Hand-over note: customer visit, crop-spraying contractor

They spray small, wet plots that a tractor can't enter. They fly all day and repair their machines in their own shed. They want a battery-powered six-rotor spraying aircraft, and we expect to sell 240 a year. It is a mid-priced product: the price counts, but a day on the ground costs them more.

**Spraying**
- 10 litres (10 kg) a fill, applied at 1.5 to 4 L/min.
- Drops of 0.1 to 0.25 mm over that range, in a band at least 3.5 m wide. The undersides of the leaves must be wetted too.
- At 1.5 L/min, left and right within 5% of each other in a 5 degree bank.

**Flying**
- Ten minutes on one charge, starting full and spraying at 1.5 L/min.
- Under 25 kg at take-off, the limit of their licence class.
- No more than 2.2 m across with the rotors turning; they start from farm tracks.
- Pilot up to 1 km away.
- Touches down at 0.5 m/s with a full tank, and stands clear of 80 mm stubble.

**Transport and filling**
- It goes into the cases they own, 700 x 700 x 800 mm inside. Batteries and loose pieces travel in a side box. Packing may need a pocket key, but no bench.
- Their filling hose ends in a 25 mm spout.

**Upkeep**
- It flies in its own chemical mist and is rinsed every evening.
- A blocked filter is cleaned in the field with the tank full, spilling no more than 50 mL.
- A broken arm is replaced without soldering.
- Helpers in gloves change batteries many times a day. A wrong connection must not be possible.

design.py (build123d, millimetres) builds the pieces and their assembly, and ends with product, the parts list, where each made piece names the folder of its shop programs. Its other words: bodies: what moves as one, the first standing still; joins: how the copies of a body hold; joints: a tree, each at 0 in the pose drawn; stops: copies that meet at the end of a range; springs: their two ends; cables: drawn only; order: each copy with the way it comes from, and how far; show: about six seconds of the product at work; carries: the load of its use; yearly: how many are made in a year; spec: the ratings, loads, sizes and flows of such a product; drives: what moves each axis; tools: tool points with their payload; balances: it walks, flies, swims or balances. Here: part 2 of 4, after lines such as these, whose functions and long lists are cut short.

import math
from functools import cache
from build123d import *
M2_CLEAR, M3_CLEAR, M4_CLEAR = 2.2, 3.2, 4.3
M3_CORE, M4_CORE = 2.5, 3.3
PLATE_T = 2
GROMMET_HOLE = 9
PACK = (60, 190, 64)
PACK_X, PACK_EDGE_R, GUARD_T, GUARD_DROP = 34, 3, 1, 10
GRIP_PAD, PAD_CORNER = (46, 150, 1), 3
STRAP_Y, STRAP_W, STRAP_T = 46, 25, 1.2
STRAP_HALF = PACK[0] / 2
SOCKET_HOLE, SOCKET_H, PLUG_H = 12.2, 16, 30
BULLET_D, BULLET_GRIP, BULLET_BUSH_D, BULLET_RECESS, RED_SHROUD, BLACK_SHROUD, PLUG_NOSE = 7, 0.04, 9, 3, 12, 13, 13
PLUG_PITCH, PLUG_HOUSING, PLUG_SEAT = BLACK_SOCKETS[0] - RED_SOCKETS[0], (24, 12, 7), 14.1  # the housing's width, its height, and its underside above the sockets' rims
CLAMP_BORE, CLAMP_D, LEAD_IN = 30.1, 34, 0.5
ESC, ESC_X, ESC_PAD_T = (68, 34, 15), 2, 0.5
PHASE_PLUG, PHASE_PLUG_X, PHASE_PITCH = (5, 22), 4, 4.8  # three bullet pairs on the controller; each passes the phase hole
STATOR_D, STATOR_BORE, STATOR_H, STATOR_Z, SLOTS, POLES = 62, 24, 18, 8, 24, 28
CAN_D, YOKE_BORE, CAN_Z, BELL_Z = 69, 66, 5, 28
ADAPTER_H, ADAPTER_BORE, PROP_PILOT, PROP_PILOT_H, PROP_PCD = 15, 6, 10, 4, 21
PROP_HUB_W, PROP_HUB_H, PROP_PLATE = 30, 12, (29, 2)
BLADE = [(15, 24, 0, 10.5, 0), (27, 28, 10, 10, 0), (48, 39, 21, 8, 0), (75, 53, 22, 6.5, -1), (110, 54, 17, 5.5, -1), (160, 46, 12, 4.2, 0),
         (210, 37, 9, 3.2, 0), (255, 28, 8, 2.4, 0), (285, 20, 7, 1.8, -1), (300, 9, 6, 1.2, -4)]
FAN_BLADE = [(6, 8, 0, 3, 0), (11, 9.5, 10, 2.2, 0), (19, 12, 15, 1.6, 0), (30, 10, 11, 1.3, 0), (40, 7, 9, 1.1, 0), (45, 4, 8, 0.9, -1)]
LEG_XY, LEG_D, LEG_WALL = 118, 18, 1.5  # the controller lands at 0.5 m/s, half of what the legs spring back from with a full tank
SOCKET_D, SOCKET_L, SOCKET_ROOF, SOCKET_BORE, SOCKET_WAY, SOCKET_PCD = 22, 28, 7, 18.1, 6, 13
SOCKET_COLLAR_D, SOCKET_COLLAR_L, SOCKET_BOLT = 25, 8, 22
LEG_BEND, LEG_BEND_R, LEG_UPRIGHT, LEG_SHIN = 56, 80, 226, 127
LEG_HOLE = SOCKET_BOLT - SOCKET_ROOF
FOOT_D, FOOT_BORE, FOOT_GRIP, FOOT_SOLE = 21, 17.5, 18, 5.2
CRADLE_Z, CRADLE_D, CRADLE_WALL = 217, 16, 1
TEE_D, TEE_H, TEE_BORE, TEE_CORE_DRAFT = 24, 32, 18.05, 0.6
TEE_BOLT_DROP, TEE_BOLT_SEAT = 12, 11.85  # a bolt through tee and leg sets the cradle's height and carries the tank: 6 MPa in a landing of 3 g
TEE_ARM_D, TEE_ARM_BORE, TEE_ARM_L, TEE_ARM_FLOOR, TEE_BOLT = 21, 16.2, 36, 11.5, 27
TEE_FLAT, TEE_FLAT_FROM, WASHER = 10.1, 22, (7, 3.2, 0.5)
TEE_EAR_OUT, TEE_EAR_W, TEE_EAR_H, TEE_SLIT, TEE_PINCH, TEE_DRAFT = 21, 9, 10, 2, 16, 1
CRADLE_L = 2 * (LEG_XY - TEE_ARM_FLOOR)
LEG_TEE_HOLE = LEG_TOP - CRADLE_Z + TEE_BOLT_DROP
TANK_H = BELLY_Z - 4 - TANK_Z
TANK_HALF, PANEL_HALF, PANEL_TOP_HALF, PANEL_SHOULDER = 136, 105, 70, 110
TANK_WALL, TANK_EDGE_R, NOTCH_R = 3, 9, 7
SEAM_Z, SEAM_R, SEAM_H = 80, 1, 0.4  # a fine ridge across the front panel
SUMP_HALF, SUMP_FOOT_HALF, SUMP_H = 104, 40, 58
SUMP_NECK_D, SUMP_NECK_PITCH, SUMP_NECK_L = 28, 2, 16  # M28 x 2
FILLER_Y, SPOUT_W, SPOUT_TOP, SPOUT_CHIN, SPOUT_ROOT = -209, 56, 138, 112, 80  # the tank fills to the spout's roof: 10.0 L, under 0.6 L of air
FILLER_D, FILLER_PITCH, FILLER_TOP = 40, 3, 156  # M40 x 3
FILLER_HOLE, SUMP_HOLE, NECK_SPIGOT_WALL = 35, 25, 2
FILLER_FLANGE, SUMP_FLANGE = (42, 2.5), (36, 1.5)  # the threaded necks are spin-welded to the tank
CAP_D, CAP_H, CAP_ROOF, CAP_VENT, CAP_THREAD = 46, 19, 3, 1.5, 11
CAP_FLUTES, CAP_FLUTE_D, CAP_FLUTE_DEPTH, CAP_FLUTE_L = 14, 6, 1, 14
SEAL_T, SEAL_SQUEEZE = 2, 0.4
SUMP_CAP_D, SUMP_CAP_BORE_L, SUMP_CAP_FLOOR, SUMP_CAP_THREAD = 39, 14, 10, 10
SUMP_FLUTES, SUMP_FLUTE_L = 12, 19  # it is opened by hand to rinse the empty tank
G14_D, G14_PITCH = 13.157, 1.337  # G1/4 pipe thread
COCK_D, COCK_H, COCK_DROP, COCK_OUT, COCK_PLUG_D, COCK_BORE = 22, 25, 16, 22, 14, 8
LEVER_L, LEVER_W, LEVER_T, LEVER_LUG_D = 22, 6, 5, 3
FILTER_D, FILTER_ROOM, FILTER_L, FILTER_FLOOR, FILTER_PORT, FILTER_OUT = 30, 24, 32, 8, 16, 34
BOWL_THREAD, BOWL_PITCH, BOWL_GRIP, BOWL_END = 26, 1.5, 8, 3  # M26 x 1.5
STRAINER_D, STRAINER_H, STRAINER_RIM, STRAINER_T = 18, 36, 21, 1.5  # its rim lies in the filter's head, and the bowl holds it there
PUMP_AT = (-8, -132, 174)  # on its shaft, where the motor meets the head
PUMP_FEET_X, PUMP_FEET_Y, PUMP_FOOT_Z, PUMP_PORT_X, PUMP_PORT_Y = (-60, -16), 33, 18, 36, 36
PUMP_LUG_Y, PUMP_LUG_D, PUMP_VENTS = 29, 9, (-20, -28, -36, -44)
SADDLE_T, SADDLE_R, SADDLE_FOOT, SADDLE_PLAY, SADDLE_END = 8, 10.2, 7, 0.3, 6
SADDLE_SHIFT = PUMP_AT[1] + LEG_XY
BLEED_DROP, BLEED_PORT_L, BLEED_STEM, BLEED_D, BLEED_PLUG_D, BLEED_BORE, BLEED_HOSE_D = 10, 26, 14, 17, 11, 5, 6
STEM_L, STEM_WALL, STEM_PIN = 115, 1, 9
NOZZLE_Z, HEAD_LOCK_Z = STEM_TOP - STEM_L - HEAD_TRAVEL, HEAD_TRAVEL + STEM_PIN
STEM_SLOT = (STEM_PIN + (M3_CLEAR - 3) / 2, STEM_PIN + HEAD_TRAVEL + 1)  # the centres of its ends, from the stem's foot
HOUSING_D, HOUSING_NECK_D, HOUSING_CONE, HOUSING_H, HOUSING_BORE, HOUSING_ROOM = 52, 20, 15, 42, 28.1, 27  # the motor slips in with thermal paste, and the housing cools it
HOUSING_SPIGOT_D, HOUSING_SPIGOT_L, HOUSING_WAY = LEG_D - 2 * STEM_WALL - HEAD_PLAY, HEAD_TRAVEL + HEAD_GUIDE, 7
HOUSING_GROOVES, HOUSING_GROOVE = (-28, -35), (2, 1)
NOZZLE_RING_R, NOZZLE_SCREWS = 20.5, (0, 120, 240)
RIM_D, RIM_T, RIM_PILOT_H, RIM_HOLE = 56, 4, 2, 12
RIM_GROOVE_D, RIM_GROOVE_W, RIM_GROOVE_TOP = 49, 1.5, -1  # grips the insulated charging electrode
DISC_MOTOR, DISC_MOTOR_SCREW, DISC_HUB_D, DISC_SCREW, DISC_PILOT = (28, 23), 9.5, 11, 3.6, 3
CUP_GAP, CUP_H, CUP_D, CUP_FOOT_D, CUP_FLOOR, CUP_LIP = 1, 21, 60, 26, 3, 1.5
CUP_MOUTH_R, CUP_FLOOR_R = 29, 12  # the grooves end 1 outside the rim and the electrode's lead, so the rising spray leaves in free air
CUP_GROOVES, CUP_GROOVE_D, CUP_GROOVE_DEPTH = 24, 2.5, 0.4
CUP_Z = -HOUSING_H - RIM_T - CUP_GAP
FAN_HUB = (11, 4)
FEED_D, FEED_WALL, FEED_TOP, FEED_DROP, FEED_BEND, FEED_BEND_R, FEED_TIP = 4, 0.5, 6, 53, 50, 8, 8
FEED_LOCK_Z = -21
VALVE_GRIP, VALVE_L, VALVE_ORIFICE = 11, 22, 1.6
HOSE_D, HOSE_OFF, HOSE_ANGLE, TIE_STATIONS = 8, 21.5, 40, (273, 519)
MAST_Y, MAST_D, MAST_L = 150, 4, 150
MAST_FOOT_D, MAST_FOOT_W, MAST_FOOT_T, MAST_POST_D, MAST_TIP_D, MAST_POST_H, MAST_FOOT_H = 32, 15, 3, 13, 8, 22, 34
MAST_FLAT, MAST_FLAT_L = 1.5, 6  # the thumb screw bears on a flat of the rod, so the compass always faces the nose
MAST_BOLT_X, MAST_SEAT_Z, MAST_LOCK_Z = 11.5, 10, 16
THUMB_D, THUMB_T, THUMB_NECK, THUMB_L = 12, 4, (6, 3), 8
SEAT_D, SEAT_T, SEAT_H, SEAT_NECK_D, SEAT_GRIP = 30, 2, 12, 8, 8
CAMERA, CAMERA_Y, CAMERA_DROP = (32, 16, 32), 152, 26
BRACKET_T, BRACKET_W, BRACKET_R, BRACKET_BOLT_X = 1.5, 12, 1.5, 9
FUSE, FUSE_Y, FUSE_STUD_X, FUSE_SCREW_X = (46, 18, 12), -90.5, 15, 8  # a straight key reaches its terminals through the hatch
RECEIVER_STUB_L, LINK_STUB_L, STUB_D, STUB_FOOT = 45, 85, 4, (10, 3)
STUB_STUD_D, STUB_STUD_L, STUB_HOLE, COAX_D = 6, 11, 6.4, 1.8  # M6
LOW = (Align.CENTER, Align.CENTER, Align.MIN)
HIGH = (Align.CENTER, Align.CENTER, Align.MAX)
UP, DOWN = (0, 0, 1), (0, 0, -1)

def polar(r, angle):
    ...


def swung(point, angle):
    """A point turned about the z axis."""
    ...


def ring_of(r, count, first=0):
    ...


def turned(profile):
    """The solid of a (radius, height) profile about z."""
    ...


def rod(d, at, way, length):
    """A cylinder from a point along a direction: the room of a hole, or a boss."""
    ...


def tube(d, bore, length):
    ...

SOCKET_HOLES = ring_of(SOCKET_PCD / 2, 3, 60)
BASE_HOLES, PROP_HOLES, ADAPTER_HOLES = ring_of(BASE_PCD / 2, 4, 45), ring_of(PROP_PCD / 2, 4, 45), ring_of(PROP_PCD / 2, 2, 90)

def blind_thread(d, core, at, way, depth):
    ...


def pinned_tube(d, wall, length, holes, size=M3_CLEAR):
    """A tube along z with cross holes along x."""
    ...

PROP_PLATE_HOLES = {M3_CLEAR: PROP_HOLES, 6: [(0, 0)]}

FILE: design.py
def make_prop_plate():
    with BuildPart() as part:
        Cylinder(PROP_PLATE[0] / 2, PROP_PLATE[1], align=LOW)
        for d, places in PROP_PLATE_HOLES.items():
            with Locations(*places):
                Hole(d / 2)
    return part.part


def make_stator():
    with BuildPart() as part:
        with BuildSketch(Plane.XY.offset(STATOR_Z)):
            Circle(STATOR_D / 2)
            Circle(STATOR_D / 2 - 1.5, mode=Mode.SUBTRACT)
            with PolarLocations(STATOR_D / 2, SLOTS, 180 / SLOTS):
                Rectangle(5, 2, mode=Mode.SUBTRACT)
            with PolarLocations(24.5, SLOTS):
                Rectangle(11, 2.6)
            Circle(20)
            Circle(STATOR_BORE / 2, mode=Mode.SUBTRACT)
        extrude(amount=STATOR_H)
        with Locations((0, 0, STATOR_Z + STATOR_H / 2)):
            with PolarLocations(25, SLOTS):
                Box(8, 5, STATOR_H + 6)  # windings
    return part.part


def make_magnet_ring():
    yoke = tube(CAN_D, YOKE_BORE, BELL_Z - CAN_Z)
    with BuildPart() as part:
        add(Pos(Z=CAN_Z) * yoke)
        with Locations((0, 0, STATOR_Z + STATOR_H / 2)):
            with PolarLocations(STATOR_D / 2 + 1.5, POLES):
                Box(2.2, 5.6, STATOR_H)
    return part.part


def aerofoil(r, chord, pitch, thick, lead, z, hand):
    """A cambered blade section across x; with hand = 1 the leading edge is toward +y."""
    def skin(side):
        points = []
        for t in (math.pi * i / 6 for i in range(7)):
            camber = min(pitch, 12) / 400 * chord * (math.sin(t) ** 2 - 0.5)
            y, rise = swung((chord / 2 * math.cos(t), camber + side * thick / 2 * math.sin(t) * (0.92 + 0.4 * math.cos(t))), pitch)
            points.append((r, hand * (y + lead), z + rise))
        return Edge.make_spline(points[::side], parameters=list(range(7)))

    return Wire([skin(1), skin(-1)])


def airscrew(rows, hub_w, hub_h, holes, hand):
    blade = Solid.make_loft([aerofoil(*row, hub_h / 2, hand) for row in rows])
    with BuildPart() as part:
        Box(2 * rows[0][0] + 0.6, hub_w, hub_h, align=LOW)
        chamfer(part.edges().filter_by(Axis.Z), hub_w / 12)
        for d, places in holes.items():
            with Locations(*places):
                Hole(d / 2)
        add([blade, blade.rotate(Axis.Z, 180)])
    return part.part


def make_propeller_ccw():
    return airscrew(BLADE, PROP_HUB_W, PROP_HUB_H, {PROP_PILOT: [(0, 0)], M3_CLEAR: PROP_HOLES}, 1)


def make_propeller_cw():
    return airscrew(BLADE, PROP_HUB_W, PROP_HUB_H, {PROP_PILOT: [(0, 0)], M3_CLEAR: PROP_HOLES}, -1)


def make_speed_controller():
    with BuildPart() as part:
        Box(*ESC, align=LOW)
        fillet(part.edges().filter_by(Axis.Z), 3)
        with Locations((0, 0, ESC[2])):
            with GridLocations(1, 4, 1, 7):
                Box(ESC[0] - 16, 2, 6, mode=Mode.SUBTRACT)  # cooling ribs
    return part.part


def make_phase_plugs():
    d, length = PHASE_PLUG
    with BuildPart() as part:
        with BuildSketch(Plane.YZ) as section:
            with Locations((0, d / 2)):
                with GridLocations(PHASE_PITCH, 1, 3, 1):
                    Circle(d / 2)
            Rectangle(2 * PHASE_PITCH, d / 2, align=(Align.CENTER, Align.MIN))  # their clip
        extrude(section.sketch, length / 2, both=True)
    return part.part


# ======== Legs and cradle
SOCKET_COLLAR = (-SOCKET_BOLT + SOCKET_COLLAR_L / 2, -SOCKET_BOLT - SOCKET_COLLAR_L / 2)
SOCKET_OUTSIDE = [(SOCKET_D / 2, 0), (SOCKET_D / 2, SOCKET_COLLAR[0] + 1.5), (SOCKET_COLLAR_D / 2, SOCKET_COLLAR[0]), (SOCKET_COLLAR_D / 2, SOCKET_COLLAR[1]), (SOCKET_D / 2 - 0.5, -SOCKET_L)]
SOCKET_INSIDE = [(SOCKET_BORE / 2 + LEAD_IN, -SOCKET_L), (SOCKET_BORE / 2, LEAD_IN - SOCKET_L), (SOCKET_BORE / 2, -SOCKET_ROOF), (SOCKET_WAY / 2, -SOCKET_ROOF)]


def make_tube_socket():
    blank = turned(SOCKET_OUTSIDE + SOCKET_INSIDE + [(SOCKET_WAY / 2, 0)])
    with BuildPart() as part:
        add(blank)
        add([rod(3, (x, y, 0), DOWN, SOCKET_ROOF) for x, y in SOCKET_HOLES], mode=Mode.SUBTRACT)
        add(rod(M3_CLEAR, (0, -SOCKET_D, -SOCKET_BOLT), (0, 1, 0), 2 * SOCKET_D), mode=Mode.SUBTRACT)
    return part.part


def bend_end(drop, bend, radius, tail):
    """Where a tube ends that runs down from the origin and bends toward +x: the point and its heading."""
    c, s = polar(1, bend)
    return (radius * (1 - c) + tail * s, 0, -drop - radius * s - tail * c), (s, 0, -c)


def bent_tube(d, wall, drop, bend, radius, tail):
    knee, end = bend_end(drop, bend, radius, 0)[0], bend_end(drop, bend, radius, tail)[0]
    with BuildPart() as part:
        with BuildLine() as path:
            Line((0, 0, 0), (0, 0, -drop))
            TangentArc((0, 0, -drop), knee, tangent=DOWN)
            Line(knee, end)
        with BuildSketch() as section:
            Circle(d / 2)
            Circle(d / 2 - wall, mode=Mode.SUBTRACT)
        sweep(section.sketch, path.line)
    return part.part


def make_leg():
    blank = bent_tube(LEG_D, LEG_WALL, LEG_UPRIGHT, LEG_BEND, LEG_BEND_R, LEG_SHIN)
    with BuildPart() as part:
        add(blank)
        add([rod(M3_CLEAR, (0, -LEG_D, -drop), (0, 1, 0), 2 * LEG_D) for drop in (LEG_HOLE, LEG_TEE_HOLE)], mode=Mode.SUBTRACT)
    return part.part


def make_rubber_foot():
    with BuildPart() as part:
        with Locations((0, 0, -FOOT_GRIP)):
            Cylinder(FOOT_D / 2, FOOT_GRIP + FOOT_SOLE, align=LOW)
        fillet(part.edges().sort_by(Axis.Z)[-1], 5)
        Cylinder(FOOT_BORE / 2, FOOT_GRIP, align=HIGH, mode=Mode.SUBTRACT)
    return part.part


CRADLE_HOLES = (TEE_BOLT - TEE_ARM_FLOOR, CRADLE_L - TEE_BOLT + TEE_ARM_FLOOR)


def make_cradle_tube():
    return pinned_tube(CRADLE_D, CRADLE_WALL, CRADLE_L, CRADLE_HOLES)


TEE_WAYS = ((1, 0, 0), (0, 1, 0))
TEE_EAR_ANGLE = 225
TEE_HOLES = [((TEE_BOLT, -TEE_FLAT, 0), (0, 1, 0), 2 * TEE_FLAT), ((-TEE_FLAT, TEE_BOLT, 0), (1, 0, 0), 2 * TEE_FLAT),
             (swung((TEE_PINCH, -TEE_EAR_W / 2, 0), TEE_EAR_ANGLE), swung((0, 1, 0), TEE_EAR_ANGLE), TEE_EAR_W),
             (swung((0, -TEE_BOLT_SEAT, -TEE_BOLT_DROP), TEE_EAR_ANGLE), swung((0, 1, 0), TEE_EAR_ANGLE), 2 * TEE_BOLT_SEAT)]  # two cradle bolts, the pinch bolt, the leg bolt


def tee_core(d, at, way, length):
    """A drafted core, d across at its tip."""
    return Solid.make_cone(d / 2, d / 2 + length * math.tan(math.radians(TEE_CORE_DRAFT)), length, Plane(origin=at, z_dir=way))


def tee_moulding():
    """The corner tee as it leaves the mould, before its bolt holes are drilled."""
    lean = TEE_H / 2 * math.tan(math.radians(TEE_DRAFT))
    ring = turned([(0, -TEE_H / 2), (TEE_D / 2 - lean, -TEE_H / 2), (TEE_D / 2, 0), (TEE_D / 2 - lean, TEE_H / 2), (0, TEE_H / 2)])
    with BuildPart() as part:
        with BuildSketch() as ear:
            Rectangle(TEE_EAR_OUT, TEE_EAR_W, rotation=TEE_EAR_ANGLE, align=(Align.MIN, Align.CENTER))
        extrude(ear.sketch, TEE_EAR_H / 2, taper=TEE_DRAFT, both=True)
        add(ring)
        add([rod(TEE_ARM_D, (0, 0, 0), way, TEE_ARM_L) for way in TEE_WAYS])
        with BuildSketch() as flats:
            with PolarLocations(TEE_FLAT_FROM, 2, angular_range=180):
                with Locations((0, TEE_FLAT + 1), (0, -TEE_FLAT - 1)):
                    Rectangle(TEE_ARM_L, 2, align=(Align.MIN, Align.CENTER))
        extrude(flats.sketch, TEE_H, both=True, mode=Mode.SUBTRACT)
        add([tee_core(TEE_ARM_BORE, Vector(way) * TEE_ARM_FLOOR, way, TEE_ARM_L) for way in TEE_WAYS], mode=Mode.SUBTRACT)
        add([tee_core(TEE_BORE, (0, 0, 0), way, TEE_H) for way in (UP, DOWN)], mode=Mode.SUBTRACT)
        with BuildSketch() as slit:
            Rectangle(TEE_EAR_OUT + 2, TEE_SLIT, rotation=TEE_EAR_ANGLE, align=(Align.MIN, Align.CENTER))
        extrude(slit.sketch, TEE_H, taper=-TEE_DRAFT, both=True, mode=Mode.SUBTRACT)
    return part.part


def make_corner_tee():
    moulding = tee_moulding()
    with BuildPart() as part:
        add(moulding)
        add([rod(M3_CLEAR, Vector(at) - Vector(way), way, length + 2) for at, way, length in TEE_HOLES], mode=Mode.SUBTRACT)
    return part.part


SADDLE_BOTTOM = -CRADLE_D / 2 - SADDLE_FOOT
SADDLE_TAPS = [SADDLE_SHIFT + s * PUMP_FEET_Y for s in (1, -1)]


@cache
def saddle_outline():
    with BuildSketch() as outline:
        with Locations((SADDLE_SHIFT, SADDLE_BOTTOM + SADDLE_FOOT / 2)):
            Rectangle(2 * (PUMP_FEET_Y + SADDLE_END), SADDLE_FOOT)
        Circle(SADDLE_R)
        Rectangle(2 * SADDLE_R, CRADLE_D / 2, align=(Align.CENTER, Align.MAX))
        with Locations((0, -SADDLE_PLAY / 2)):
            Circle((CRADLE_D + SADDLE_PLAY) / 2, mode=Mode.SUBTRACT)
    return outline.sketch


def make_pump_clamp():
    """It hangs on the cradle tube, and a set screw from below locks it there."""
    outline = saddle_outline()
    with BuildPart() as part:
        extrude(outline, SADDLE_T, dir=UP)
        add([rod(4, (x, SADDLE_BOTTOM, SADDLE_T / 2), (0, 1, 0), SADDLE_FOOT + 1) for x in [0, *SADDLE_TAPS]], mode=Mode.SUBTRACT)
    return part.part


# ======== Tank
@cache
def tank_form(inset):
    """The tank's outside, or with inset its inside."""
    half, top = TANK_HALF - inset, TANK_H - inset
    slope = math.atan2(PANEL_HALF - PANEL_TOP_HALF, TANK_H - PANEL_SHOULDER)
    shoulder = PANEL_SHOULDER - inset * math.tan(slope / 2)
    side = PANEL_HALF - inset
    with BuildPart() as swell:
        for z, notch in ((inset, side), (shoulder, side), (top, side - (top - shoulder) * math.tan(slope))):
            with BuildSketch(Plane.XY.offset(z)) as plan:
                Rectangle(2 * half, 2 * notch)
                Rectangle(2 * notch, 2 * half)
                fillet([v for v in plan.vertices() if max(abs(v.X), abs(v.Y)) < half - 1], NOTCH_R + inset)
        loft(ruled=True)
        fillet([e for e in swell.edges() if max(abs(e.center().X), abs(e.center().Y)) > half - 0.1 or abs(e.center().Z - shoulder) < 0.1 or not inset + 0.1 < e.center().Z < top - 0.1],
               TANK_EDGE_R - inset)

    run = (SUMP_HALF - SUMP_FOOT_HALF) / SUMP_H
    with BuildPart() as sump:
        for z in (inset - SUMP_H, 4):
            with BuildSketch(Plane.XY.offset(z)):
                wide = SUMP_HALF + z * run - inset * math.hypot(1, run)
                RectangleRounded(2 * wide, 2 * wide, wide - SUMP_FOOT_HALF / 2)
        loft(ruled=True)

    tip, reach = FILLER_Y - SPOUT_W / 2, -TANK_HALF - FILLER_Y + SPOUT_W / 2
    fall = (SPOUT_CHIN - SPOUT_ROOT) / reach
    chin = SPOUT_CHIN + inset * math.hypot(1, fall)
    with BuildPart() as spout:
        with BuildSketch(Plane.XY.offset(SPOUT_TOP - inset)):
            with Locations((0, FILLER_Y + reach)):
                SlotCenterToCenter(2 * reach, SPOUT_W - 2 * inset, rotation=90)
        extrude(amount=-SPOUT_TOP)
        split(bisect_by=Plane(origin=(0, -TANK_HALF + 20, 0), z_dir=(0, -1, 0)))
        split(bisect_by=Plane(origin=(0, tip, chin), z_dir=(0, fall, 1)))
        caps = [f for f in spout.faces().filter_by(GeomType.PLANE) if abs(f.normal_at().Z) > 0.5]
        fillet([e for f in caps for e in f.edges() if e.center().Y < -TANK_HALF + 10], 7 - inset)

    with BuildPart() as form:
        add(swell.part)
        add(spout.part)
        fillet([e for e in form.edges() if abs(e.center().Y + half) < 0.01 and abs(e.center().X) < SPOUT_W and SPOUT_ROOT - 10 < e.center().Z < SPOUT_TOP + 0.1], 3 + inset)
        add(sump.part)
        if not inset:
            add(rod(2 * SEAM_R, (TANK_EDGE_R - PANEL_HALF, TANK_HALF + SEAM_H - SEAM_R, SEAM_Z), (1, 0, 0), 2 * (PANEL_HALF - TANK_EDGE_R)))
    return form.part


TANK_HOLES = [(FILLER_HOLE, (0, FILLER_Y, SPOUT_TOP), DOWN), (SUMP_HOLE, (0, 0, -SUMP_H), UP)]


def make_tank():
    outside, inside = tank_form(0), tank_form(TANK_WALL)
    with BuildPart() as part:
        add(outside)
        add(inside, mode=Mode.SUBTRACT)
        add([rod(d, at, way, TANK_WALL + 2) for d, at, way in TANK_HOLES], mode=Mode.SUBTRACT)
    return part.part


class Neck:
    """A threaded tank neck: its flange lies on the tank at z = 0, its spigot in the tank's hole."""

    def __init__(self, d, pitch, length, flange, hole):
        self.d, self.pitch, self.length, (self.flange_d, self.flange_t) = d, pitch, length, flange
        self.spigot, self.bore = hole - 0.3, hole - 2 * NECK_SPIGOT_WALL
        self.relief_d, self.relief_top = d - 1.3 * pitch, self.flange_t + 1.5 * pitch

    def solid(self):
        r, relief, flange = self.d / 2, self.relief_d / 2, self.flange_d / 2
        return turned([(self.bore / 2, self.length), (r - 1, self.length), (r, self.length - 1), (r, self.relief_top), (relief, self.relief_top), (relief, self.flange_t),
                       (flange, self.flange_t), (flange, 0), (self.spigot / 2, 0), (self.spigot / 2, -TANK_WALL), (self.bore / 2, -TANK_WALL)])


FILLER_NECK = Neck(FILLER_D, FILLER_PITCH, FILLER_TOP - SPOUT_TOP, FILLER_FLANGE, FILLER_HOLE)
SUMP_NECK = Neck(SUMP_NECK_D, SUMP_NECK_PITCH, SUMP_NECK_L, SUMP_FLANGE, SUMP_HOLE)


def make_filler_neck():
    return FILLER_NECK.solid()


def make_sump_neck():
    return SUMP_NECK.solid()


CAP_SKIRT = CAP_H - CAP_ROOF
CAP_RELIEF_D = FILLER_D + 0.6
CAP_FLUTE_R = (CAP_D + CAP_FLUTE_D) / 2 - CAP_FLUTE_DEPTH


def make_filler_cap():
    r, relief = CAP_D / 2, CAP_THREAD - CAP_SKIRT
    blank = turned([(CAP_VENT / 2, CAP_ROOF), (r - 2, CAP_ROOF), (r, CAP_ROOF - 2), (r, -CAP_SKIRT), (FILLER_D / 2, -CAP_SKIRT), (FILLER_D / 2, relief),
                    (CAP_RELIEF_D / 2, relief), (CAP_RELIEF_D / 2, 0), (CAP_VENT / 2, 0)])
    with BuildPart() as part:
        add(blank)
        add([rod(CAP_FLUTE_D, (x, y, CAP_ROOF), DOWN, CAP_FLUTE_L) for x, y in ring_of(CAP_FLUTE_R, CAP_FLUTES)], mode=Mode.SUBTRACT)
    return part.part


SUMP_RELIEF_D = SUMP_NECK_D + 0.6
SUMP_FLUTE_R = (SUMP_CAP_D + CAP_FLUTE_D) / 2 - CAP_FLUTE_DEPTH


def make_sump_cap():
    r, relief = SUMP_CAP_D / 2, SUMP_CAP_BORE_L - SUMP_CAP_THREAD
    blank = turned([(G14_D / 2, -SUMP_CAP_FLOOR), (r - 5, -SUMP_CAP_FLOOR), (r, 5 - SUMP_CAP_FLOOR), (r, SUMP_CAP_BORE_L), (SUMP_NECK_D / 2, SUMP_CAP_BORE_L),
                    (SUMP_NECK_D / 2, relief), (SUMP_RELIEF_D / 2, relief), (SUMP_RELIEF_D / 2, 0), (G14_D / 2, 0)])
    with BuildPart() as part:
        add(blank)
        add([rod(CAP_FLUTE_D, (x, y, -SUMP_CAP_FLOOR), UP, SUMP_FLUTE_L) for x, y in ring_of(SUMP_FLUTE_R, SUMP_FLUTES)], mode=Mode.SUBTRACT)
    return part.part


CAP_SEAL, SUMP_SEAL = (CAP_RELIEF_D, FILLER_D - 9), (SUMP_NECK_D, SUMP_NECK.bore - 2)


def make_cap_seal():
    return tube(*CAP_SEAL, SEAL_T)


def make_sump_seal():
    return tube(*SUMP_SEAL, SEAL_T)


def make_strainer():
    rim, r = STRAINER_RIM / 2, STRAINER_D / 2
    thimble = turned([(rim, 0), (rim, STRAINER_T), (r, STRAINER_T), (r, STRAINER_H), (0, STRAINER_H), (0, STRAINER_H - 0.5), (r - 0.5, STRAINER_H - 0.5), (r - 0.5, 0)])
    with BuildPart() as part:
        add(thimble)
        with Locations((0, 0, STRAINER_H / 2 + 1)):
            with PolarLocations(r - 0.5, 4):
                Box(6, 10, STRAINER_H - 6, mode=Mode.SUBTRACT)  # the mesh between its four ribs is left open
    return part.part


# ======== Pump and push-in fittings
PUMP_BASE_Z = CRADLE_Z + SADDLE_BOTTOM - PUMP_AT[2]
PUMP_FEET = [(x, s * PUMP_FEET_Y) for x in PUMP_FEET_X for s in (1, -1)]


def make_pump_motor():
    can = turned([(0, -80), (19, -80), (27, -72), (27, 0), (3.05, 0), (3.05, -6), (20, -6), (20, -66), (3.05, -66), (3.05, -75), (0, -75)])
    middle = sum(PUMP_FEET_X) / 2
    with BuildPart() as part:
        add(can, rotation=(0, 90, 0))
        with Locations((middle, 0, PUMP_BASE_Z)):
            Box(62, 2 * PUMP_FEET_Y + 14, 4, align=HIGH)
            Box(56, 30, 12, align=HIGH)
        add([rod(14, (x, y, PUMP_FOOT_Z), UP, PUMP_BASE_Z - PUMP_FOOT_Z - 2) for x, y in PUMP_FEET])
        add([rod(4.5, (x, y, PUMP_FOOT_Z), UP, 20) for x, y in PUMP_FEET], mode=Mode.SUBTRACT)
        add([rod(d, (0, s * PUMP_LUG_Y, 0), (-1, 0, 0), length) for s in (1, -1) for d, length in ((PUMP_LUG_D, 6), (7, 8.5))])  # lugs and their screws' heads
        with Locations(*[Rot(X=angle) * Pos(-11, 27, 0) for vent in PUMP_VENTS for angle in (vent, 180 - vent)]):
            Box(6, 3, 2, mode=Mode.SUBTRACT)
    return part.part


def make_pump_head():
    with BuildPart() as part:
        with BuildSketch(Plane.YZ):
            RectangleRounded(54, 54, 12)
        extrude(amount=52)
        add([rod(8, (0, y, z), (1, 0, 0), 55) for y in (22, -22) for z in (22, -22)])  # tie screw bosses
        add([rod(PUMP_LUG_D, (0, s * PUMP_LUG_Y, 0), (1, 0, 0), 18) for s in (1, -1)])
        add([rod(6, (x, y, -29), UP, 58) for x in (6, 26, 46) for y in (11, -11)])  # heads of the valve plates' screws
        add(rod(21, (PUMP_PORT_X, -PUMP_PORT_Y, 0), (0, 1, 0), 2 * PUMP_PORT_Y))
        add(rod(40, (0, 0, 0), (1, 0, 0), 20), mode=Mode.SUBTRACT)  # wobble plate room behind the diaphragm
        add(rod(36, (23, 0, 0), (1, 0, 0), 22), mode=Mode.SUBTRACT)  # valve chamber
        add(rod(9, (PUMP_PORT_X, -PUMP_PORT_Y, 0), (0, 1, 0), 2 * PUMP_PORT_Y), mode=Mode.SUBTRACT)
        add([rod(G14_D, (PUMP_PORT_X, s * PUMP_PORT_Y, 0), (0, -s, 0), 10) for s in (1, -1)], mode=Mode.SUBTRACT)
    return part.part


def make_pump_switch():
    with BuildPart() as part:
        with BuildSketch(Plane.YZ.offset(52)):
            RectangleRounded(30, 34, 5)
        extrude(amount=18)
        chamfer(part.edges().group_by(Axis.X)[-1], 1.5)
        add([rod(7, (52, s * 15, 0), (1, 0, 0), 19) for s in (1, -1)])  # bosses of its two screws
        add([rod(3, (70, 0, 0), (1, 0, 0), 4), rod(6, (74, 0, 0), (1, 0, 0), 2)])  # pressure screw
    return part.part


def make_pump_rotor():
    with BuildPart() as part:
        add([rod(6, (-74.9, 0, 0), (1, 0, 0), 80), rod(38, (-50, 0, 0), (1, 0, 0), 38), rod(16, (-63, 0, 0), (1, 0, 0), 13)])
        add([rod(10, (-12, 0, 0), (1, 0, 0), 5.9), rod(22, (3, 0, 1.5), (1, 0, 0), 8)])  # thrust collar, eccentric
    return part.part


FITTING_L, STUD_L = 22, 8
SUCTION_D = 12


def push_in_end(hose, at, way, length):
    """The body and release collar of a push-in fitting, from a point to its mouth."""
    return [rod(hose + 7, at, way, length - 4), rod(hose + 2, at, way, length), rod(hose + 6, Vector(at) + Vector(way) * (length - 2), way, 2)]


def straight_fitting(hose):
    with BuildPart() as part:
        add(push_in_end(hose, (0, 0, 0), UP, FITTING_L))
        with BuildSketch():
            RegularPolygon(10, 6, major_radius=False)
        extrude(amount=5)
        add(rod(G14_D, (0, 0, 0), DOWN, STUD_L))
        add([rod(hose, (0, 0, FITTING_L), DOWN, 15), rod(hose - 3, (0, 0, -STUD_L), UP, 40)], mode=Mode.SUBTRACT)
    return part.part


def make_inlet_fitting():
    return straight_fitting(SUCTION_D)


def make_outlet_fitting():
    return straight_fitting(HOSE_D)


def cock_plug(d, start, end, play=0):
    """A cock's plug along z, with the collar that keeps it in; with play, its seat."""
    return [rod(d + play, (0, 0, start - play / 2), UP, end - start + play), rod(d + 2 + play, (0, 0, end - 3.5 - play / 2), UP, 2 + play)]


def cock_lever(z, hand=1):
    """The lever on a plug's end at z; with hand = 1 it points to +x."""
    with BuildPart() as part:
        with BuildSketch(Plane.XY.offset(z)):
            SlotCenterPoint((hand * LEVER_L / 2, 0), (hand * (LEVER_L - LEVER_W / 2), 0), LEVER_W)
            Circle(LEVER_W * 0.75)
        extrude(amount=LEVER_T)
    return part.part


def lever_lugs(z, hand=1):
    """The lever meets one lug as drawn, and the other after a quarter turn toward +y."""
    side = (LEVER_W + LEVER_LUG_D) / 2
    return [rod(LEVER_LUG_D, (hand * x, y, z - 1), UP, LEVER_T) for x, y in ((LEVER_W, -side), (-side, LEVER_W))]


def make_sump_cock():
    """z runs down from the cap, and the outlet points to +x; the plug's seals are left out."""
    port = (0, 0, COCK_DROP)
    with BuildPart() as part:
        with BuildSketch():
            RegularPolygon(COCK_D / 2, 6, major_radius=False)
        extrude(amount=4)
        add([rod(G14_D, (0, 0, 0), DOWN, STUD_L), rod(COCK_D, (0, 0, 0), UP, COCK_H), rod(G14_D + 4, port, (1, 0, 0), COCK_OUT), *lever_lugs(COCK_H)])
        add(cock_plug(COCK_PLUG_D, 6, COCK_H, 0.04), mode=Mode.SUBTRACT)
        add([rod(COCK_BORE, (0, 0, -STUD_L), UP, COCK_DROP + STUD_L), rod(COCK_BORE, port, (1, 0, 0), COCK_OUT)], mode=Mode.SUBTRACT)
        add(rod(G14_D, (COCK_OUT, 0, COCK_DROP), (-1, 0, 0), STUD_L + 1), mode=Mode.SUBTRACT)
    return part.part


def make_cock_plug():
    lever = cock_lever(COCK_H + 0.3)
    with BuildPart() as part:
        add([*cock_plug(COCK_PLUG_D, 6, COCK_H), rod(LEVER_W, (0, 0, COCK_H), UP, 1), lever])
        add([rod(COCK_BORE, (0, 0, 0), UP, COCK_DROP + COCK_BORE / 2 + 0.5), rod(COCK_BORE - 0.4, (0, 0, COCK_DROP), (1, 0, 0), COCK_D)], mode=Mode.SUBTRACT)
    return part.part


def make_filter_head():
    """The liquid enters the strainer along z, passes out through its mesh, and leaves toward +x."""
    port = (0, 0, FILTER_PORT)
    with BuildPart() as part:
        Cylinder(FILTER_D / 2, FILTER_L, align=LOW)
        chamfer(part.edges().filter_by(GeomType.CIRCLE).sort_by(Axis.Z)[0], 4)
        add([rod(G14_D, (0, 0, 0), DOWN, STUD_L), *push_in_end(SUCTION_D, port, (1, 0, 0), FILTER_OUT)])
        add([rod(COCK_BORE, (0, 0, -STUD_L), UP, FILTER_L), rod(STRAINER_RIM + 0.3, (0, 0, FILTER_FLOOR - STRAINER_T), UP, FILTER_L), rod(FILTER_ROOM, (0, 0, FILTER_FLOOR), UP, FILTER_L),
             rod(BOWL_THREAD, (0, 0, FILTER_L), DOWN, BOWL_GRIP + 1)], mode=Mode.SUBTRACT)
        add([rod(SUCTION_D - 3, port, (1, 0, 0), FILTER_OUT), rod(SUCTION_D, (FILTER_OUT, 0, FILTER_PORT), (-1, 0, 0), 15)], mode=Mode.SUBTRACT)
    return part.part


def make_filter_bowl():
    """It stands on the head's rim; its O-ring is left out."""
    r, room, depth = FILTER_D / 2, STRAINER_D / 2 + 2, FILTER_FLOOR - STRAINER_T + STRAINER_H - FILTER_L
    cup = turned([(room, -BOWL_GRIP), (BOWL_THREAD / 2, -BOWL_GRIP), (BOWL_THREAD / 2, 0), (r, 0), (r, depth + BOWL_END - 1), (r - 1, depth + BOWL_END), (0, depth + BOWL_END),
                  (0, depth), (room, depth)])
    with BuildPart() as part:
        add(cup)
        add([rod(CAP_FLUTE_D, (x, y, 3), UP, FILTER_L) for x, y in ring_of(r + CAP_FLUTE_D / 2 - CAP_FLUTE_DEPTH, SUMP_FLUTES)], mode=Mode.SUBTRACT)
    return part.part


BLEED_PLUG_ENDS = (-5, 9)

def make_bleed_valve():
    """The plug lies along z; the inlet is at -x, the stem for the Y at +x and the bleed port at +y. Its seals are left out."""
    floor, top = BLEED_PLUG_ENDS
    with BuildPart() as part:
        add([rod(BLEED_D, (0, 0, floor - 2), UP, top - floor + 2), *lever_lugs(top, -1)])
        add([*push_in_end(HOSE_D, (0, 0, 0), (-1, 0, 0), BLEED_PORT_L), *push_in_end(BLEED_HOSE_D, (0, 0, 0), (0, 1, 0), BLEED_PORT_L)])
        add([rod(HOSE_D + 4, (0, 0, 0), (1, 0, 0), BLEED_DROP), rod(HOSE_D + 0.04, (0, 0, 0), (1, 0, 0), BLEED_DROP + BLEED_STEM)])
        add(cock_plug(BLEED_PLUG_D, floor, top, 0.04), mode=Mode.SUBTRACT)
        add([rod(BLEED_BORE, (-BLEED_PORT_L, 0, 0), (1, 0, 0), 2 * BLEED_PORT_L), rod(BLEED_HOSE_D - 2, (0, 0, 0), (0, 1, 0), BLEED_PORT_L)], mode=Mode.SUBTRACT)
        add([rod(HOSE_D, (-BLEED_PORT_L, 0, 0), (1, 0, 0), 14), rod(BLEED_HOSE_D, (0, BLEED_PORT_L, 0), (0, -1, 0), 14)], mode=Mode.SUBTRACT)
    return part.part


def make_bleed_plug():
    """Its T of bores runs straight through as drawn; turned, it joins inlet and bleed port."""
    floor, top = BLEED_PLUG_ENDS
    lever = cock_lever(top + 0.3, -1)
    with BuildPart() as part:
        add([*cock_plug(BLEED_PLUG_D, floor, top), rod(LEVER_W, (0, 0, top), UP, 1), lever])
        add([rod(BLEED_BORE, (-BLEED_D, 0, 0), (1, 0, 0), 2 * BLEED_D), rod(BLEED_HOSE_D - 2, (0, 0, 0), (0, -1, 0), BLEED_D)], mode=Mode.SUBTRACT)
    return part.part


Y_H, Y_SPREAD = 42, 7.2


def make_y_fitting():
    with BuildPart() as part:
        add(push_in_end(HOSE_D, (0, 0, 20), DOWN, 20))
        for s in (1, -1):
            add(push_in_end(HOSE_D, (0, s * Y_SPREAD, 19), UP, Y_H - 19))
        add([rod(HOSE_D, (0, 0, 0), UP, 14), rod(6, (0, 0, 0), UP, 24), rod(5.5, (0, -Y_SPREAD, 24), (0, 1, 0), 2 * Y_SPREAD)], mode=Mode.SUBTRACT)
        for s in (1, -1):
            add([rod(HOSE_D, (0, s * Y_SPREAD, Y_H), DOWN, 14), rod(6, (0, s * Y_SPREAD, Y_H), DOWN, 21)], mode=Mode.SUBTRACT)
    return part.part


def make_nozzle_valve():
    """The sprung fingers of its collet grip the feed tube; its diaphragm and O-ring are left out."""
    r, jaw, orifice = FEED_D / 2 + 0.02, FEED_D / 2 - 0.045, VALVE_ORIFICE / 2
    body = turned([(jaw, -VALVE_GRIP), (jaw + 0.8, -VALVE_GRIP), (jaw + 0.8, 4 - VALVE_GRIP), (4.5, 4 - VALVE_GRIP), (4.5, -1), (6.5, 2), (6.5, VALVE_L), (HOSE_D / 2, VALVE_L),
                   (HOSE_D / 2, VALVE_L - 13), (2.5, VALVE_L - 13), (2.5, 2), (orifice, 2), (orifice, 1), (1.5, 1), (1.5, 0), (r, 0), (r, 2 - VALVE_GRIP), (jaw, 2 - VALVE_GRIP)])
    with BuildPart() as part:
        add(body)
        with Locations((0, 0, -VALVE_GRIP)):
            with PolarLocations(0, 2, angular_range=180):
                Box(2 * FEED_D, 0.6, 3.5, align=LOW, mode=Mode.SUBTRACT)
    return part.part


def cable_tie(big, small, apart, width=4.5):
    """A tie round a tube at the origin and a hose or fitting on +x; its head is at -y."""
    lean = math.degrees(math.acos((big - small) / 2 / apart))
    with BuildPart() as part:
        for grow, mode in ((1, Mode.ADD), (0, Mode.SUBTRACT)):
            a, b = big / 2 + grow, small / 2 + grow
            (ax, ay), (bx, by) = polar(a, lean), polar(b, lean)
            with BuildSketch() as loop:
                with BuildLine():
                    ThreePointArc((ax, ay), (-a, 0), (ax, -ay))
                    Line((ax, -ay), (apart + bx, -by))
                    ThreePointArc((apart + bx, -by), (apart + b, 0), (apart + bx, by))
                    Line((apart + bx, by), (ax, ay))
                make_face()
            extrude(loop.sketch, width / 2, both=True, mode=mode)
        with Locations((0, -big / 2 - 2.5)):
            Box(5, 4, width + 1.5)
    return part.part


# ======== Nozzle
HOUSING_OUTSIDE = [(HOUSING_SPIGOT_D / 2 - 0.6, HOUSING_SPIGOT_L), (HOUSING_SPIGOT_D / 2, HOUSING_SPIGOT_L - 0.6), (HOUSING_SPIGOT_D / 2, 0), (HOUSING_NECK_D / 2, 0),
                   (HOUSING_D / 2, -HOUSING_CONE), (HOUSING_D / 2, -HOUSING_H)]
HOUSING_INSIDE = [(HOUSING_BORE / 2 + LEAD_IN, -HOUSING_H), (HOUSING_BORE / 2, LEAD_IN - HOUSING_H), (HOUSING_BORE / 2, HOUSING_ROOM - HOUSING_H), (HOUSING_WAY / 2, HOUSING_ROOM - HOUSING_H)]
NOZZLE_HOLES = [polar(NOZZLE_RING_R, a) for a in NOZZLE_SCREWS]
FEED_AT, FEED_SEAT, HOUSING_TAP = (-NOZZLE_RING_R, 0), FEED_D + 0.1, 9


def make_nozzle_housing():
    blank = turned(HOUSING_OUTSIDE + HOUSING_INSIDE + [(HOUSING_WAY / 2, HOUSING_SPIGOT_L)])
    groove = tube(HOUSING_D + 2, HOUSING_D - 2 * HOUSING_GROOVE[1], HOUSING_GROOVE[0])
    with BuildPart() as part:
        add(blank)
        add([Pos(Z=z) * groove for z in HOUSING_GROOVES], mode=Mode.SUBTRACT)
        add([rod(FEED_SEAT, (*FEED_AT, -HOUSING_H), UP, HOUSING_H), rod(3, (0, 0, HEAD_LOCK_Z), (0, 1, 0), LEG_D)], mode=Mode.SUBTRACT)
        add([rod(3, (*FEED_AT, FEED_LOCK_Z), (-1, 0, 0), HOUSING_D / 2), rod(3, (0, 0, FEED_LOCK_Z), (1, 0, 0), HOUSING_D)], mode=Mode.SUBTRACT)
        for x, y in NOZZLE_HOLES:
            add(blind_thread(3, M3_CORE, (x, y, -HOUSING_H), UP, HOUSING_TAP), mode=Mode.SUBTRACT)
    return part.part


RIM_PILOT_R = HOUSING_BORE / 2 - 0.05
RIM_OUTSIDE = [(RIM_PILOT_R - 0.5, RIM_PILOT_H), (RIM_PILOT_R, RIM_PILOT_H - 0.5), (RIM_PILOT_R, 0), (HOUSING_D / 2, 0), (RIM_D / 2, 1 - RIM_T), (RIM_D / 2, -RIM_T)]
DISC_MOTOR_HOLES = [(0, s * DISC_MOTOR_SCREW) for s in (1, -1)]
RIM_HOLES = {M3_CLEAR: NOZZLE_HOLES + DISC_MOTOR_HOLES, M4_CLEAR: [FEED_AT]}


def make_nozzle_rim():
    blank = turned(RIM_OUTSIDE + [(RIM_HOLE / 2, -RIM_T), (RIM_HOLE / 2, RIM_PILOT_H)])
    groove = tube(RIM_D + 2, RIM_GROOVE_D, RIM_GROOVE_W)
    with BuildPart() as part:
        add(blank)
        add(Pos(Z=RIM_GROOVE_TOP - RIM_GROOVE_W) * groove, mode=Mode.SUBTRACT)
        for d, places in RIM_HOLES.items():
            with Locations(*places):
                Hole(d / 2)
    return part.part


CUP_OUTSIDE = [(CUP_FOOT_D / 2, -CUP_H), (CUP_D / 2, -CUP_LIP), (CUP_D / 2, 0)]
CUP_INSIDE = [(CUP_MOUTH_R, 0), (CUP_FLOOR_R, CUP_FLOOR - CUP_H), (0, CUP_FLOOR - CUP_H)]
DISC_HOLES = [(s * DISC_SCREW, 0) for s in (1, -1)]


def cup_groove_line():
    """The ends of a groove's axis, which lies just off the cup's inner cone."""
    foot, mouth = Vector(CUP_FLOOR_R, 0, CUP_FLOOR - CUP_H), Vector(CUP_MOUTH_R, 0, 0)
    way = (mouth - foot).normalized()
    off = Vector(-way.Z, 0, way.X) * (CUP_GROOVE_D / 2 - CUP_GROOVE_DEPTH)
    return foot + way * 2 + off, mouth + way * 2 + off


def disc_moulding():
    """The grooved cup as it leaves the mould, before its hub holes are drilled."""
    blank = turned(CUP_OUTSIDE + CUP_INSIDE + [(0, -CUP_H)])
    start, end = cup_groove_line()
    length = (end - start).length
    with BuildPart() as groove:
        with BuildSketch(Plane.XZ) as section:
            SlotCenterPoint((0, length / 2), (0, length), CUP_GROOVE_D)
            split(bisect_by=Plane.YZ)
        revolve(section.sketch, Axis.Z)
    first = Location(Plane(origin=start, x_dir=(start - end).cross(Vector(0, 1, 0)), z_dir=end - start))
    with BuildPart() as part:
        add(blank)
        add([Rot(Z=360 * (i + 0.5) / CUP_GROOVES) * first * groove.part for i in range(CUP_GROOVES)], mode=Mode.SUBTRACT)
    return part.part


def make_spray_disc():
    moulding = disc_moulding()
    with BuildPart() as part:
        add(moulding)
        Hole(DISC_PILOT / 2)
        with Locations(*DISC_HOLES):
            Hole(M2_CLEAR / 2)
    return part.part


def make_disc_fan():
    return airscrew(FAN_BLADE, *FAN_HUB, {DISC_PILOT: [(0, 0)], M2_CLEAR: DISC_HOLES}, 1)


DISC_MOTOR_Z = RIM_PILOT_H - HOUSING_H
DISC_HUB_END = CUP_Z - CUP_H + CUP_FLOOR - DISC_MOTOR_Z


def make_disc_motor():
    d, h = DISC_MOTOR
    can = turned([(2.03, 0), (d / 2, 0), (d / 2, h), (0, h), (0, h - 2), (d / 2 - 2, h - 2), (d / 2 - 2, 6), (2.03, 6)])
    with BuildPart() as part:
        add(can)
        add([rod(3, (x, y, 0), UP, 5) for x, y in DISC_MOTOR_HOLES], mode=Mode.SUBTRACT)
    return part.part


def make_disc_rotor():
    hub, pilot = DISC_HUB_D / 2, DISC_PILOT / 2 - 0.02
    spindle = turned([(0, 19), (11, 19), (11, 6.05), (2, 6.05), (2, -0.05), (hub, -0.05), (hub, DISC_HUB_END), (pilot, DISC_HUB_END), (pilot, DISC_HUB_END - 6), (0, DISC_HUB_END - 6)])
    with BuildPart() as part:
        add(spindle)
        add([rod(2, (x, y, DISC_HUB_END), UP, 7) for x, y in DISC_HOLES], mode=Mode.SUBTRACT)
    return part.part


def make_feed_tube():
    return bent_tube(FEED_D, FEED_WALL, FEED_DROP, FEED_BEND, FEED_BEND_R, FEED_TIP)


@cache
def stem_slot():
    with BuildSketch() as slot:
        SlotCenterPoint((0, sum(STEM_SLOT) / 2), (0, STEM_SLOT[1]), M3_CLEAR)
    return slot.sketch


def make_nozzle_stem():
    blank, slot = pinned_tube(LEG_D, STEM_WALL, STEM_L, [STEM_L - LEG_HOLE]), stem_slot()
    with BuildPart() as part:
        add(blank)
        extrude(Plane.YZ * slot, LEG_D, dir=(1, 0, 0), mode=Mode.SUBTRACT)
    return part.part


def inline_plug(d, length):
    """The male half of a round in-line connector; its nose stands on its body."""
    return turned([(0, 0), (d / 2, 0), (d / 2, length), (2.02, length), (2.02, length + 7), (0, length + 7)])


def inline_socket(d, length):
    return turned([(2, 0), (d / 2, 0), (d / 2, length - 4), (d / 4, length), (0, length), (0, 8), (2, 8)])


# ======== Mast, camera, packs and electronics
MAST_FOOT_OUTSIDE = [(MAST_TIP_D / 2, MAST_FOOT_H), (MAST_POST_D / 2, MAST_POST_H), (MAST_POST_D / 2, MAST_FOOT_T), (MAST_FOOT_D / 2, MAST_FOOT_T), (MAST_FOOT_D / 2, 0)]
MAST_BORE = MAST_D + 0.1


def make_mast_foot():
    blank = turned([(0, MAST_FOOT_H), *MAST_FOOT_OUTSIDE, (0, 0)])
    with BuildPart() as part:
        add(blank)
        Box(2 * MAST_FOOT_D, MAST_FOOT_W, 3 * MAST_FOOT_H, mode=Mode.INTERSECT)
        add([rod(MAST_BORE, (0, 0, MAST_SEAT_Z), UP, MAST_FOOT_H), rod(3, (0, 0, MAST_LOCK_Z), (0, 1, 0), MAST_POST_D)], mode=Mode.SUBTRACT)
        with Locations((MAST_BOLT_X, 0), (-MAST_BOLT_X, 0)):
            Hole(M3_CLEAR / 2)
    return part.part


def make_mast_rod():
    with BuildPart() as part:
        Cylinder(MAST_D / 2, MAST_L, align=LOW)
        with Locations((0, MAST_FLAT, MAST_LOCK_Z - MAST_SEAT_Z)):
            Box(MAST_D, MAST_D, MAST_FLAT_L, align=(Align.CENTER, Align.MIN, Align.CENTER), mode=Mode.SUBTRACT)
    return part.part


SEAT_OUTSIDE = [(SEAT_NECK_D / 2, -SEAT_H), (SEAT_NECK_D / 2, 4 - SEAT_H), (SEAT_NECK_D, -SEAT_T), (SEAT_D / 2, -SEAT_T), (SEAT_D / 2, 0)]


def make_antenna_seat():
    return turned([*SEAT_OUTSIDE, (0, 0), (0, SEAT_GRIP - SEAT_H), (MAST_BORE / 2, SEAT_GRIP - SEAT_H), (MAST_BORE / 2, -SEAT_H)])


THUMB_PROFILE = [(1.1, -THUMB_L), (1.5, 0.4 - THUMB_L), (1.5, 0), (THUMB_NECK[0] / 2, 0), (THUMB_NECK[0] / 2, THUMB_NECK[1]), (THUMB_D / 2, THUMB_NECK[1]), (THUMB_D / 2, THUMB_NECK[1] + THUMB_T)]


def make_thumb_screw():
    return turned([(0, -THUMB_L), *THUMB_PROFILE, (0, THUMB_NECK[1] + THUMB_T)])


def make_antenna():
    with BuildPart() as part:
        Cylinder(26, 12, align=LOW)
        fillet(part.edges().sort_by(Axis.Z)[-1], 7)
        fillet(part.edges().filter_by(GeomType.CIRCLE).sort_by(Axis.Z)[0], 2)
        add(rod(6, (0, 0, 4), (0, -1, 0), 30))
    return part.part


def stub_antenna(length):
    """Its hexagon foot bears at z = 0; the coaxial lead leaves the end of its stud."""
    (flats, high), stud, r = STUB_FOOT, STUB_STUD_D / 2, STUB_D / 2
    whip = turned([(0, STUB_STUD_L), (stud - 0.7, STUB_STUD_L), (stud, STUB_STUD_L - 0.7), (stud, -2 * high), (r, -4 * high), (r, 1 - length), (r - 1, -length), (0, -length)])
    with BuildPart() as part:
        add(whip)
        with BuildSketch():
            RegularPolygon(flats / 2, 6, major_radius=False)
        extrude(amount=-high)
    return part.part


def make_receiver_antenna():
    return stub_antenna(RECEIVER_STUB_L)


def make_link_antenna():
    return stub_antenna(LINK_STUB_L)


BRACKET_H = CAMERA_DROP + BRACKET_W / 2


def make_camera_bracket():
    half = CAMERA[0] / 2
    with BuildPart() as part:
        with BuildSketch(Plane.XZ) as section:
            RectangleRounded(2 * (half + BRACKET_T), 4 * BRACKET_H, BRACKET_R + BRACKET_T, align=(Align.CENTER, Align.MAX))
            with Locations((0, -BRACKET_T)):
                RectangleRounded(2 * half, 4 * BRACKET_H, BRACKET_R, align=(Align.CENTER, Align.MAX), mode=Mode.SUBTRACT)
            Rectangle(4 * half, 2 * BRACKET_H, mode=Mode.INTERSECT)
        extrude(section.sketch, BRACKET_W / 2, both=True)
        add(rod(M3_CLEAR, (-2 * half, 0, -CAMERA_DROP), (1, 0, 0), 4 * half), mode=Mode.SUBTRACT)
        with Locations((BRACKET_BOLT_X, 0), (-BRACKET_BOLT_X, 0)):
            Hole(M3_CLEAR / 2)
    return part.part


def make_camera():
    with BuildPart() as part:
        Box(*CAMERA)
        fillet(part.edges().filter_by(Axis.Y), 2)
        add([rod(16, (0, 0, 0), (0, 1, 0), 14), rod(13, (0, 0, 0), (0, 1, 0), 24)])
        add(rod(9, (0, 23, 0), (0, 1, 0), 2), mode=Mode.SUBTRACT)
        with Locations((0, CAMERA[1] / 2, 0)):
            Box(22, 3, 22)  # lens plate
        add([rod(2.5, (s * 8.5, 0, s * 8.5), (0, 1, 0), CAMERA[1] / 2 + 2.2) for s in (1, -1)])
        add([rod(3, (s * CAMERA[0] / 2, 0, 0), (-s, 0, 0), 6) for s in (1, -1)], mode=Mode.SUBTRACT)
    return part.part


def make_status_light():
    with BuildPart() as part:
        Box(26, 26, 8, align=LOW)
        fillet(part.edges().filter_by(Axis.Z), 3)
        chamfer(part.edges().group_by(Axis.Z)[-1], 0.8)
        with BuildSketch(Plane.XY.offset(1.6)):
            Rectangle(28, 28)
            RectangleRounded(25.4, 25.4, 2.7, mode=Mode.SUBTRACT)
        extrude(amount=0.4, mode=Mode.SUBTRACT)  # seam of the case
        add([rod(7, (0, 0, 8), UP, 1), rod(4.5, (0, 0, 4.5), (-1, 0, 0), 17)])
        add([rod(5.5, (x, 0, 4.5), (-1, 0, 0), 0.9) for x in (-13.1, -14.6, -16.1)])  # ribs of the lead's boot
        with Locations((13, 0, 4)):
            Box(8, 7.5, 2.6, mode=Mode.SUBTRACT)  # micro USB socket
    return part.part


@cache
def guard_section():
    """The bent aluminium plate that shields the top of a pack."""
    with BuildSketch() as section:
        with Locations((0, PACK[2] - GUARD_DROP)):
            RectangleRounded(PACK[0], 2 * GUARD_DROP, PACK_EDGE_R)
            RectangleRounded(PACK[0] - 2 * GUARD_T, 2 * (GUARD_DROP - GUARD_T), PACK_EDGE_R - GUARD_T, mode=Mode.SUBTRACT)
            Rectangle(2 * PACK[0], PACK[2], align=(Align.CENTER, Align.MAX), mode=Mode.SUBTRACT)
    return section.sketch


def make_pack():
    guard = guard_section()
    with BuildPart() as part:
        with BuildSketch(Plane.XZ) as section:
            RectangleRounded(PACK[0], PACK[2], PACK_EDGE_R, align=(Align.CENTER, Align.MIN))
            add(guard, mode=Mode.SUBTRACT)
        extrude(section.sketch, PACK[1] / 2, both=True)
    return part.part


def make_pack_guard():
    guard = guard_section()
    with BuildPart() as part:
        extrude(Plane.XZ * guard, PACK[1] / 2, both=True)
    return part.part


def make_pack_strap():
    high = PLATE_T + GRIP_PAD[2] + PACK[2]
    with BuildPart() as part:
        with BuildSketch(Plane.XZ) as loop:
            with Locations((0, high / 2)):
                RectangleRounded(2 * (STRAP_HALF + STRAP_T), high + 2 * STRAP_T, PACK_EDGE_R + STRAP_T)
                RectangleRounded(2 * STRAP_HALF, high, PACK_EDGE_R, mode=Mode.SUBTRACT)
        extrude(loop.sketch, STRAP_W / 2, both=True)
        with Locations((STRAP_HALF + STRAP_T + 1, 0, 24)):
            Box(3, STRAP_W + 6, 14)  # buckle
            with Locations((1.5, 0, 0)):
                Box(3, STRAP_W, 8, mode=Mode.SUBTRACT)
    return part.part


def power_socket(shroud, contact):
    grips = [p for z in (6, 8, 10) for p in ((7.5, z), (7.2, z), (7.2, z + 1), (7.5, z + 1))]
    return turned([(0, -14), (3.5, -14), (3.5, -10), (6, -10), (6, 0), (7.5, 0), *grips, (7.5, SOCKET_H), (shroud / 2, SOCKET_H), (shroud / 2, 2), *contact])


def power_plug(shroud, contact):
    """z = 0 lies on the socket's rim."""
    nose, grips = shroud / 2 - 0.1, [p for z in (8, 12, 16) for p in ((7, z), (6.3, z), (6.3, z + 1.5), (7, z + 1.5))]
    return turned([*contact, (nose - 0.4, -PLUG_NOSE), (nose, 0.4 - PLUG_NOSE), (nose, 0), (7, 0), *grips, (7, 21), (4.5, PLUG_H), (0, PLUG_H)])


BULLET_R, BULLET_PIN_R, BULLET_BUSH_R = BULLET_D / 2, (BULLET_D + BULLET_GRIP) / 2, BULLET_BUSH_D / 2
SOCKET_CONTACT, PLUG_CONTACT = SOCKET_H - BULLET_RECESS, BULLET_RECESS - PLUG_NOSE  # where the contacts end


def make_red_socket():
    return power_socket(RED_SHROUD, [(BULLET_PIN_R, 2), (BULLET_PIN_R, SOCKET_CONTACT - 0.6), (BULLET_PIN_R - 0.6, SOCKET_CONTACT), (0, SOCKET_CONTACT)])


def make_black_socket():
    return power_socket(BLACK_SHROUD, [(BULLET_BUSH_R, 2), (BULLET_BUSH_R, SOCKET_CONTACT), (BULLET_R, SOCKET_CONTACT), (BULLET_R, 4), (0, 4)])


def make_red_plug():
    return power_plug(RED_SHROUD, [(0, -2), (BULLET_R, -2), (BULLET_R, PLUG_CONTACT), (BULLET_R + 0.2, PLUG_CONTACT), (BULLET_R + 0.2, -PLUG_NOSE)])


def make_black_plug():
    return power_plug(BLACK_SHROUD, [(0, PLUG_CONTACT), (BULLET_PIN_R - 0.6, PLUG_CONTACT), (BULLET_PIN_R, PLUG_CONTACT + 0.6), (BULLET_PIN_R, -2),
                                     (BULLET_BUSH_R + 0.1, -2), (BULLET_BUSH_R + 0.1, -PLUG_NOSE)])


def make_plug_housing():
    """It covers the plugs' grip grooves, which the glue fills."""
    with BuildPart() as part:
        with BuildSketch():
            SlotCenterToCenter(PLUG_PITCH, PLUG_HOUSING[0])
            with GridLocations(PLUG_PITCH, 1, 2, 1):
                Circle(PLUG_SEAT / 2, mode=Mode.SUBTRACT)
        extrude(amount=PLUG_HOUSING[1])
    return part.part


XT60 = (15.5, 8.2)


def keyed(grow, start, length):
    """The keyed outline of an XT60 connector, drawn out along x."""
    w, h = XT60[0] / 2 + grow, XT60[1] / 2 + grow
    with BuildPart() as part:
        with BuildSketch(Plane.YZ.offset(start)):
            Polygon((-w, -h), (w - 2, -h), (w, 2 - h), (w, h - 2), (w - 2, h), (-w, h), align=None)
        extrude(amount=length)
    return part.part


def make_arm_socket():
    return keyed(0, -16, 16) - keyed(-1, -7, 7)


def make_arm_plug():
    return keyed(0, 0, 12) + keyed(-0.98, -7, 7)


def module(size):
    """An electronic unit in its case, with a row of sockets at each end."""
    with BuildPart() as part:
        Box(*size, align=LOW)
        fillet(part.edges().filter_by(Axis.Z), 2)
        chamfer(part.edges().group_by(Axis.Z)[-1], 1)
        with Locations((0, size[1] / 2, size[2] / 2), (0, -size[1] / 2, size[2] / 2)):
            Box(size[0] - 8, 4, 7, mode=Mode.SUBTRACT)
    return part.part


def make_grommet():
    r = GROMMET_HOLE / 2
    return turned([(3.5, -1.5), (r + 1.5, -1.5), (r + 1.5, 0), (r, 0), (r, PLATE_T), (r + 1.5, PLATE_T), (r + 1.5, PLATE_T + 1.5), (3.5, PLATE_T + 1.5)])


def bush(hole, bore, length, lip=1.5):
    """A rubber cable bush, a little oversize for its hole; its flange lies under z = 0."""
    r = hole / 2
    return turned([(bore / 2, -1.5), (r + lip, -1.5), (r + lip, 0), (r + 0.12, 0), (r + 0.12, length - 1), (r - 0.4, length), (bore / 2, length)])


def make_main_fuse():
    with BuildPart() as part:
        Box(*FUSE, align=LOW)
        fillet(part.edges().filter_by(Axis.Z), 4)
        chamfer(part.edges().group_by(Axis.Z)[-1], 1)
        add([rod(8.5, (s * FUSE_STUD_X, 0, FUSE[2]), UP, 5) for s in (1, -1)])  # M5 terminal screws
        add([rod(3, (s * FUSE_SCREW_X, 0, 0), UP, 6) for s in (1, -1)], mode=Mode.SUBTRACT)
    return part.part


# ======== Standard parts
def screw(profile, d, length, key, top):
    blank = turned([(0, -length), (0.38 * d, -length), (d / 2, 0.12 * d - length), (d / 2, 0), *profile, (0, top)])
    with BuildPart() as part:
        add(blank)
        with BuildSketch(Plane.XY.offset(top)):
            RegularPolygon(key / 2, 6, major_radius=False)
        extrude(amount=-0.55 * top, mode=Mode.SUBTRACT)
    return part.part


@cache
def cap_screw(d, length):
    head, key = {2: (3.8, 1.5), 3: (5.5, 2.5), 4: (7, 3)}[d]
    return screw([(head / 2, 0), (head / 2, 0.9 * d), (head / 2 - 0.1 * d, d)], d, length, key, d)


@cache
def button_screw(d, length):
    head, key, high = {3: (5.7, 2, 1.65), 4: (7.6, 2.5, 2.2)}[d]
    return screw([(head / 2, 0), (head / 2, 0.15 * high), (0.42 * head, 0.55 * high), (0.25 * head, high)], d, length, key, high)


@cache
def set_screw(d, length):
    blank = turned([(0, -length), (0.38 * d, -length), (d / 2, 0.12 * d - length), (d / 2, 0), (0, 0)])
    with BuildPart() as part:
        add(blank)
        with BuildSketch():
            RegularPolygon(d / 4, 6, major_radius=False)
        extrude(amount=-0.39 * length, mode=Mode.SUBTRACT)
    return part.part


@cache
def nut(d, flats, high, collar=0):
    with BuildPart() as part:
        with BuildSketch():
            RegularPolygon(flats / 2, 6, major_radius=False)
        extrude(amount=high)
        if collar:
            Cylinder(flats / 2 - 0.2, high + collar, align=LOW)
        Hole(d / 2)
    return part.part
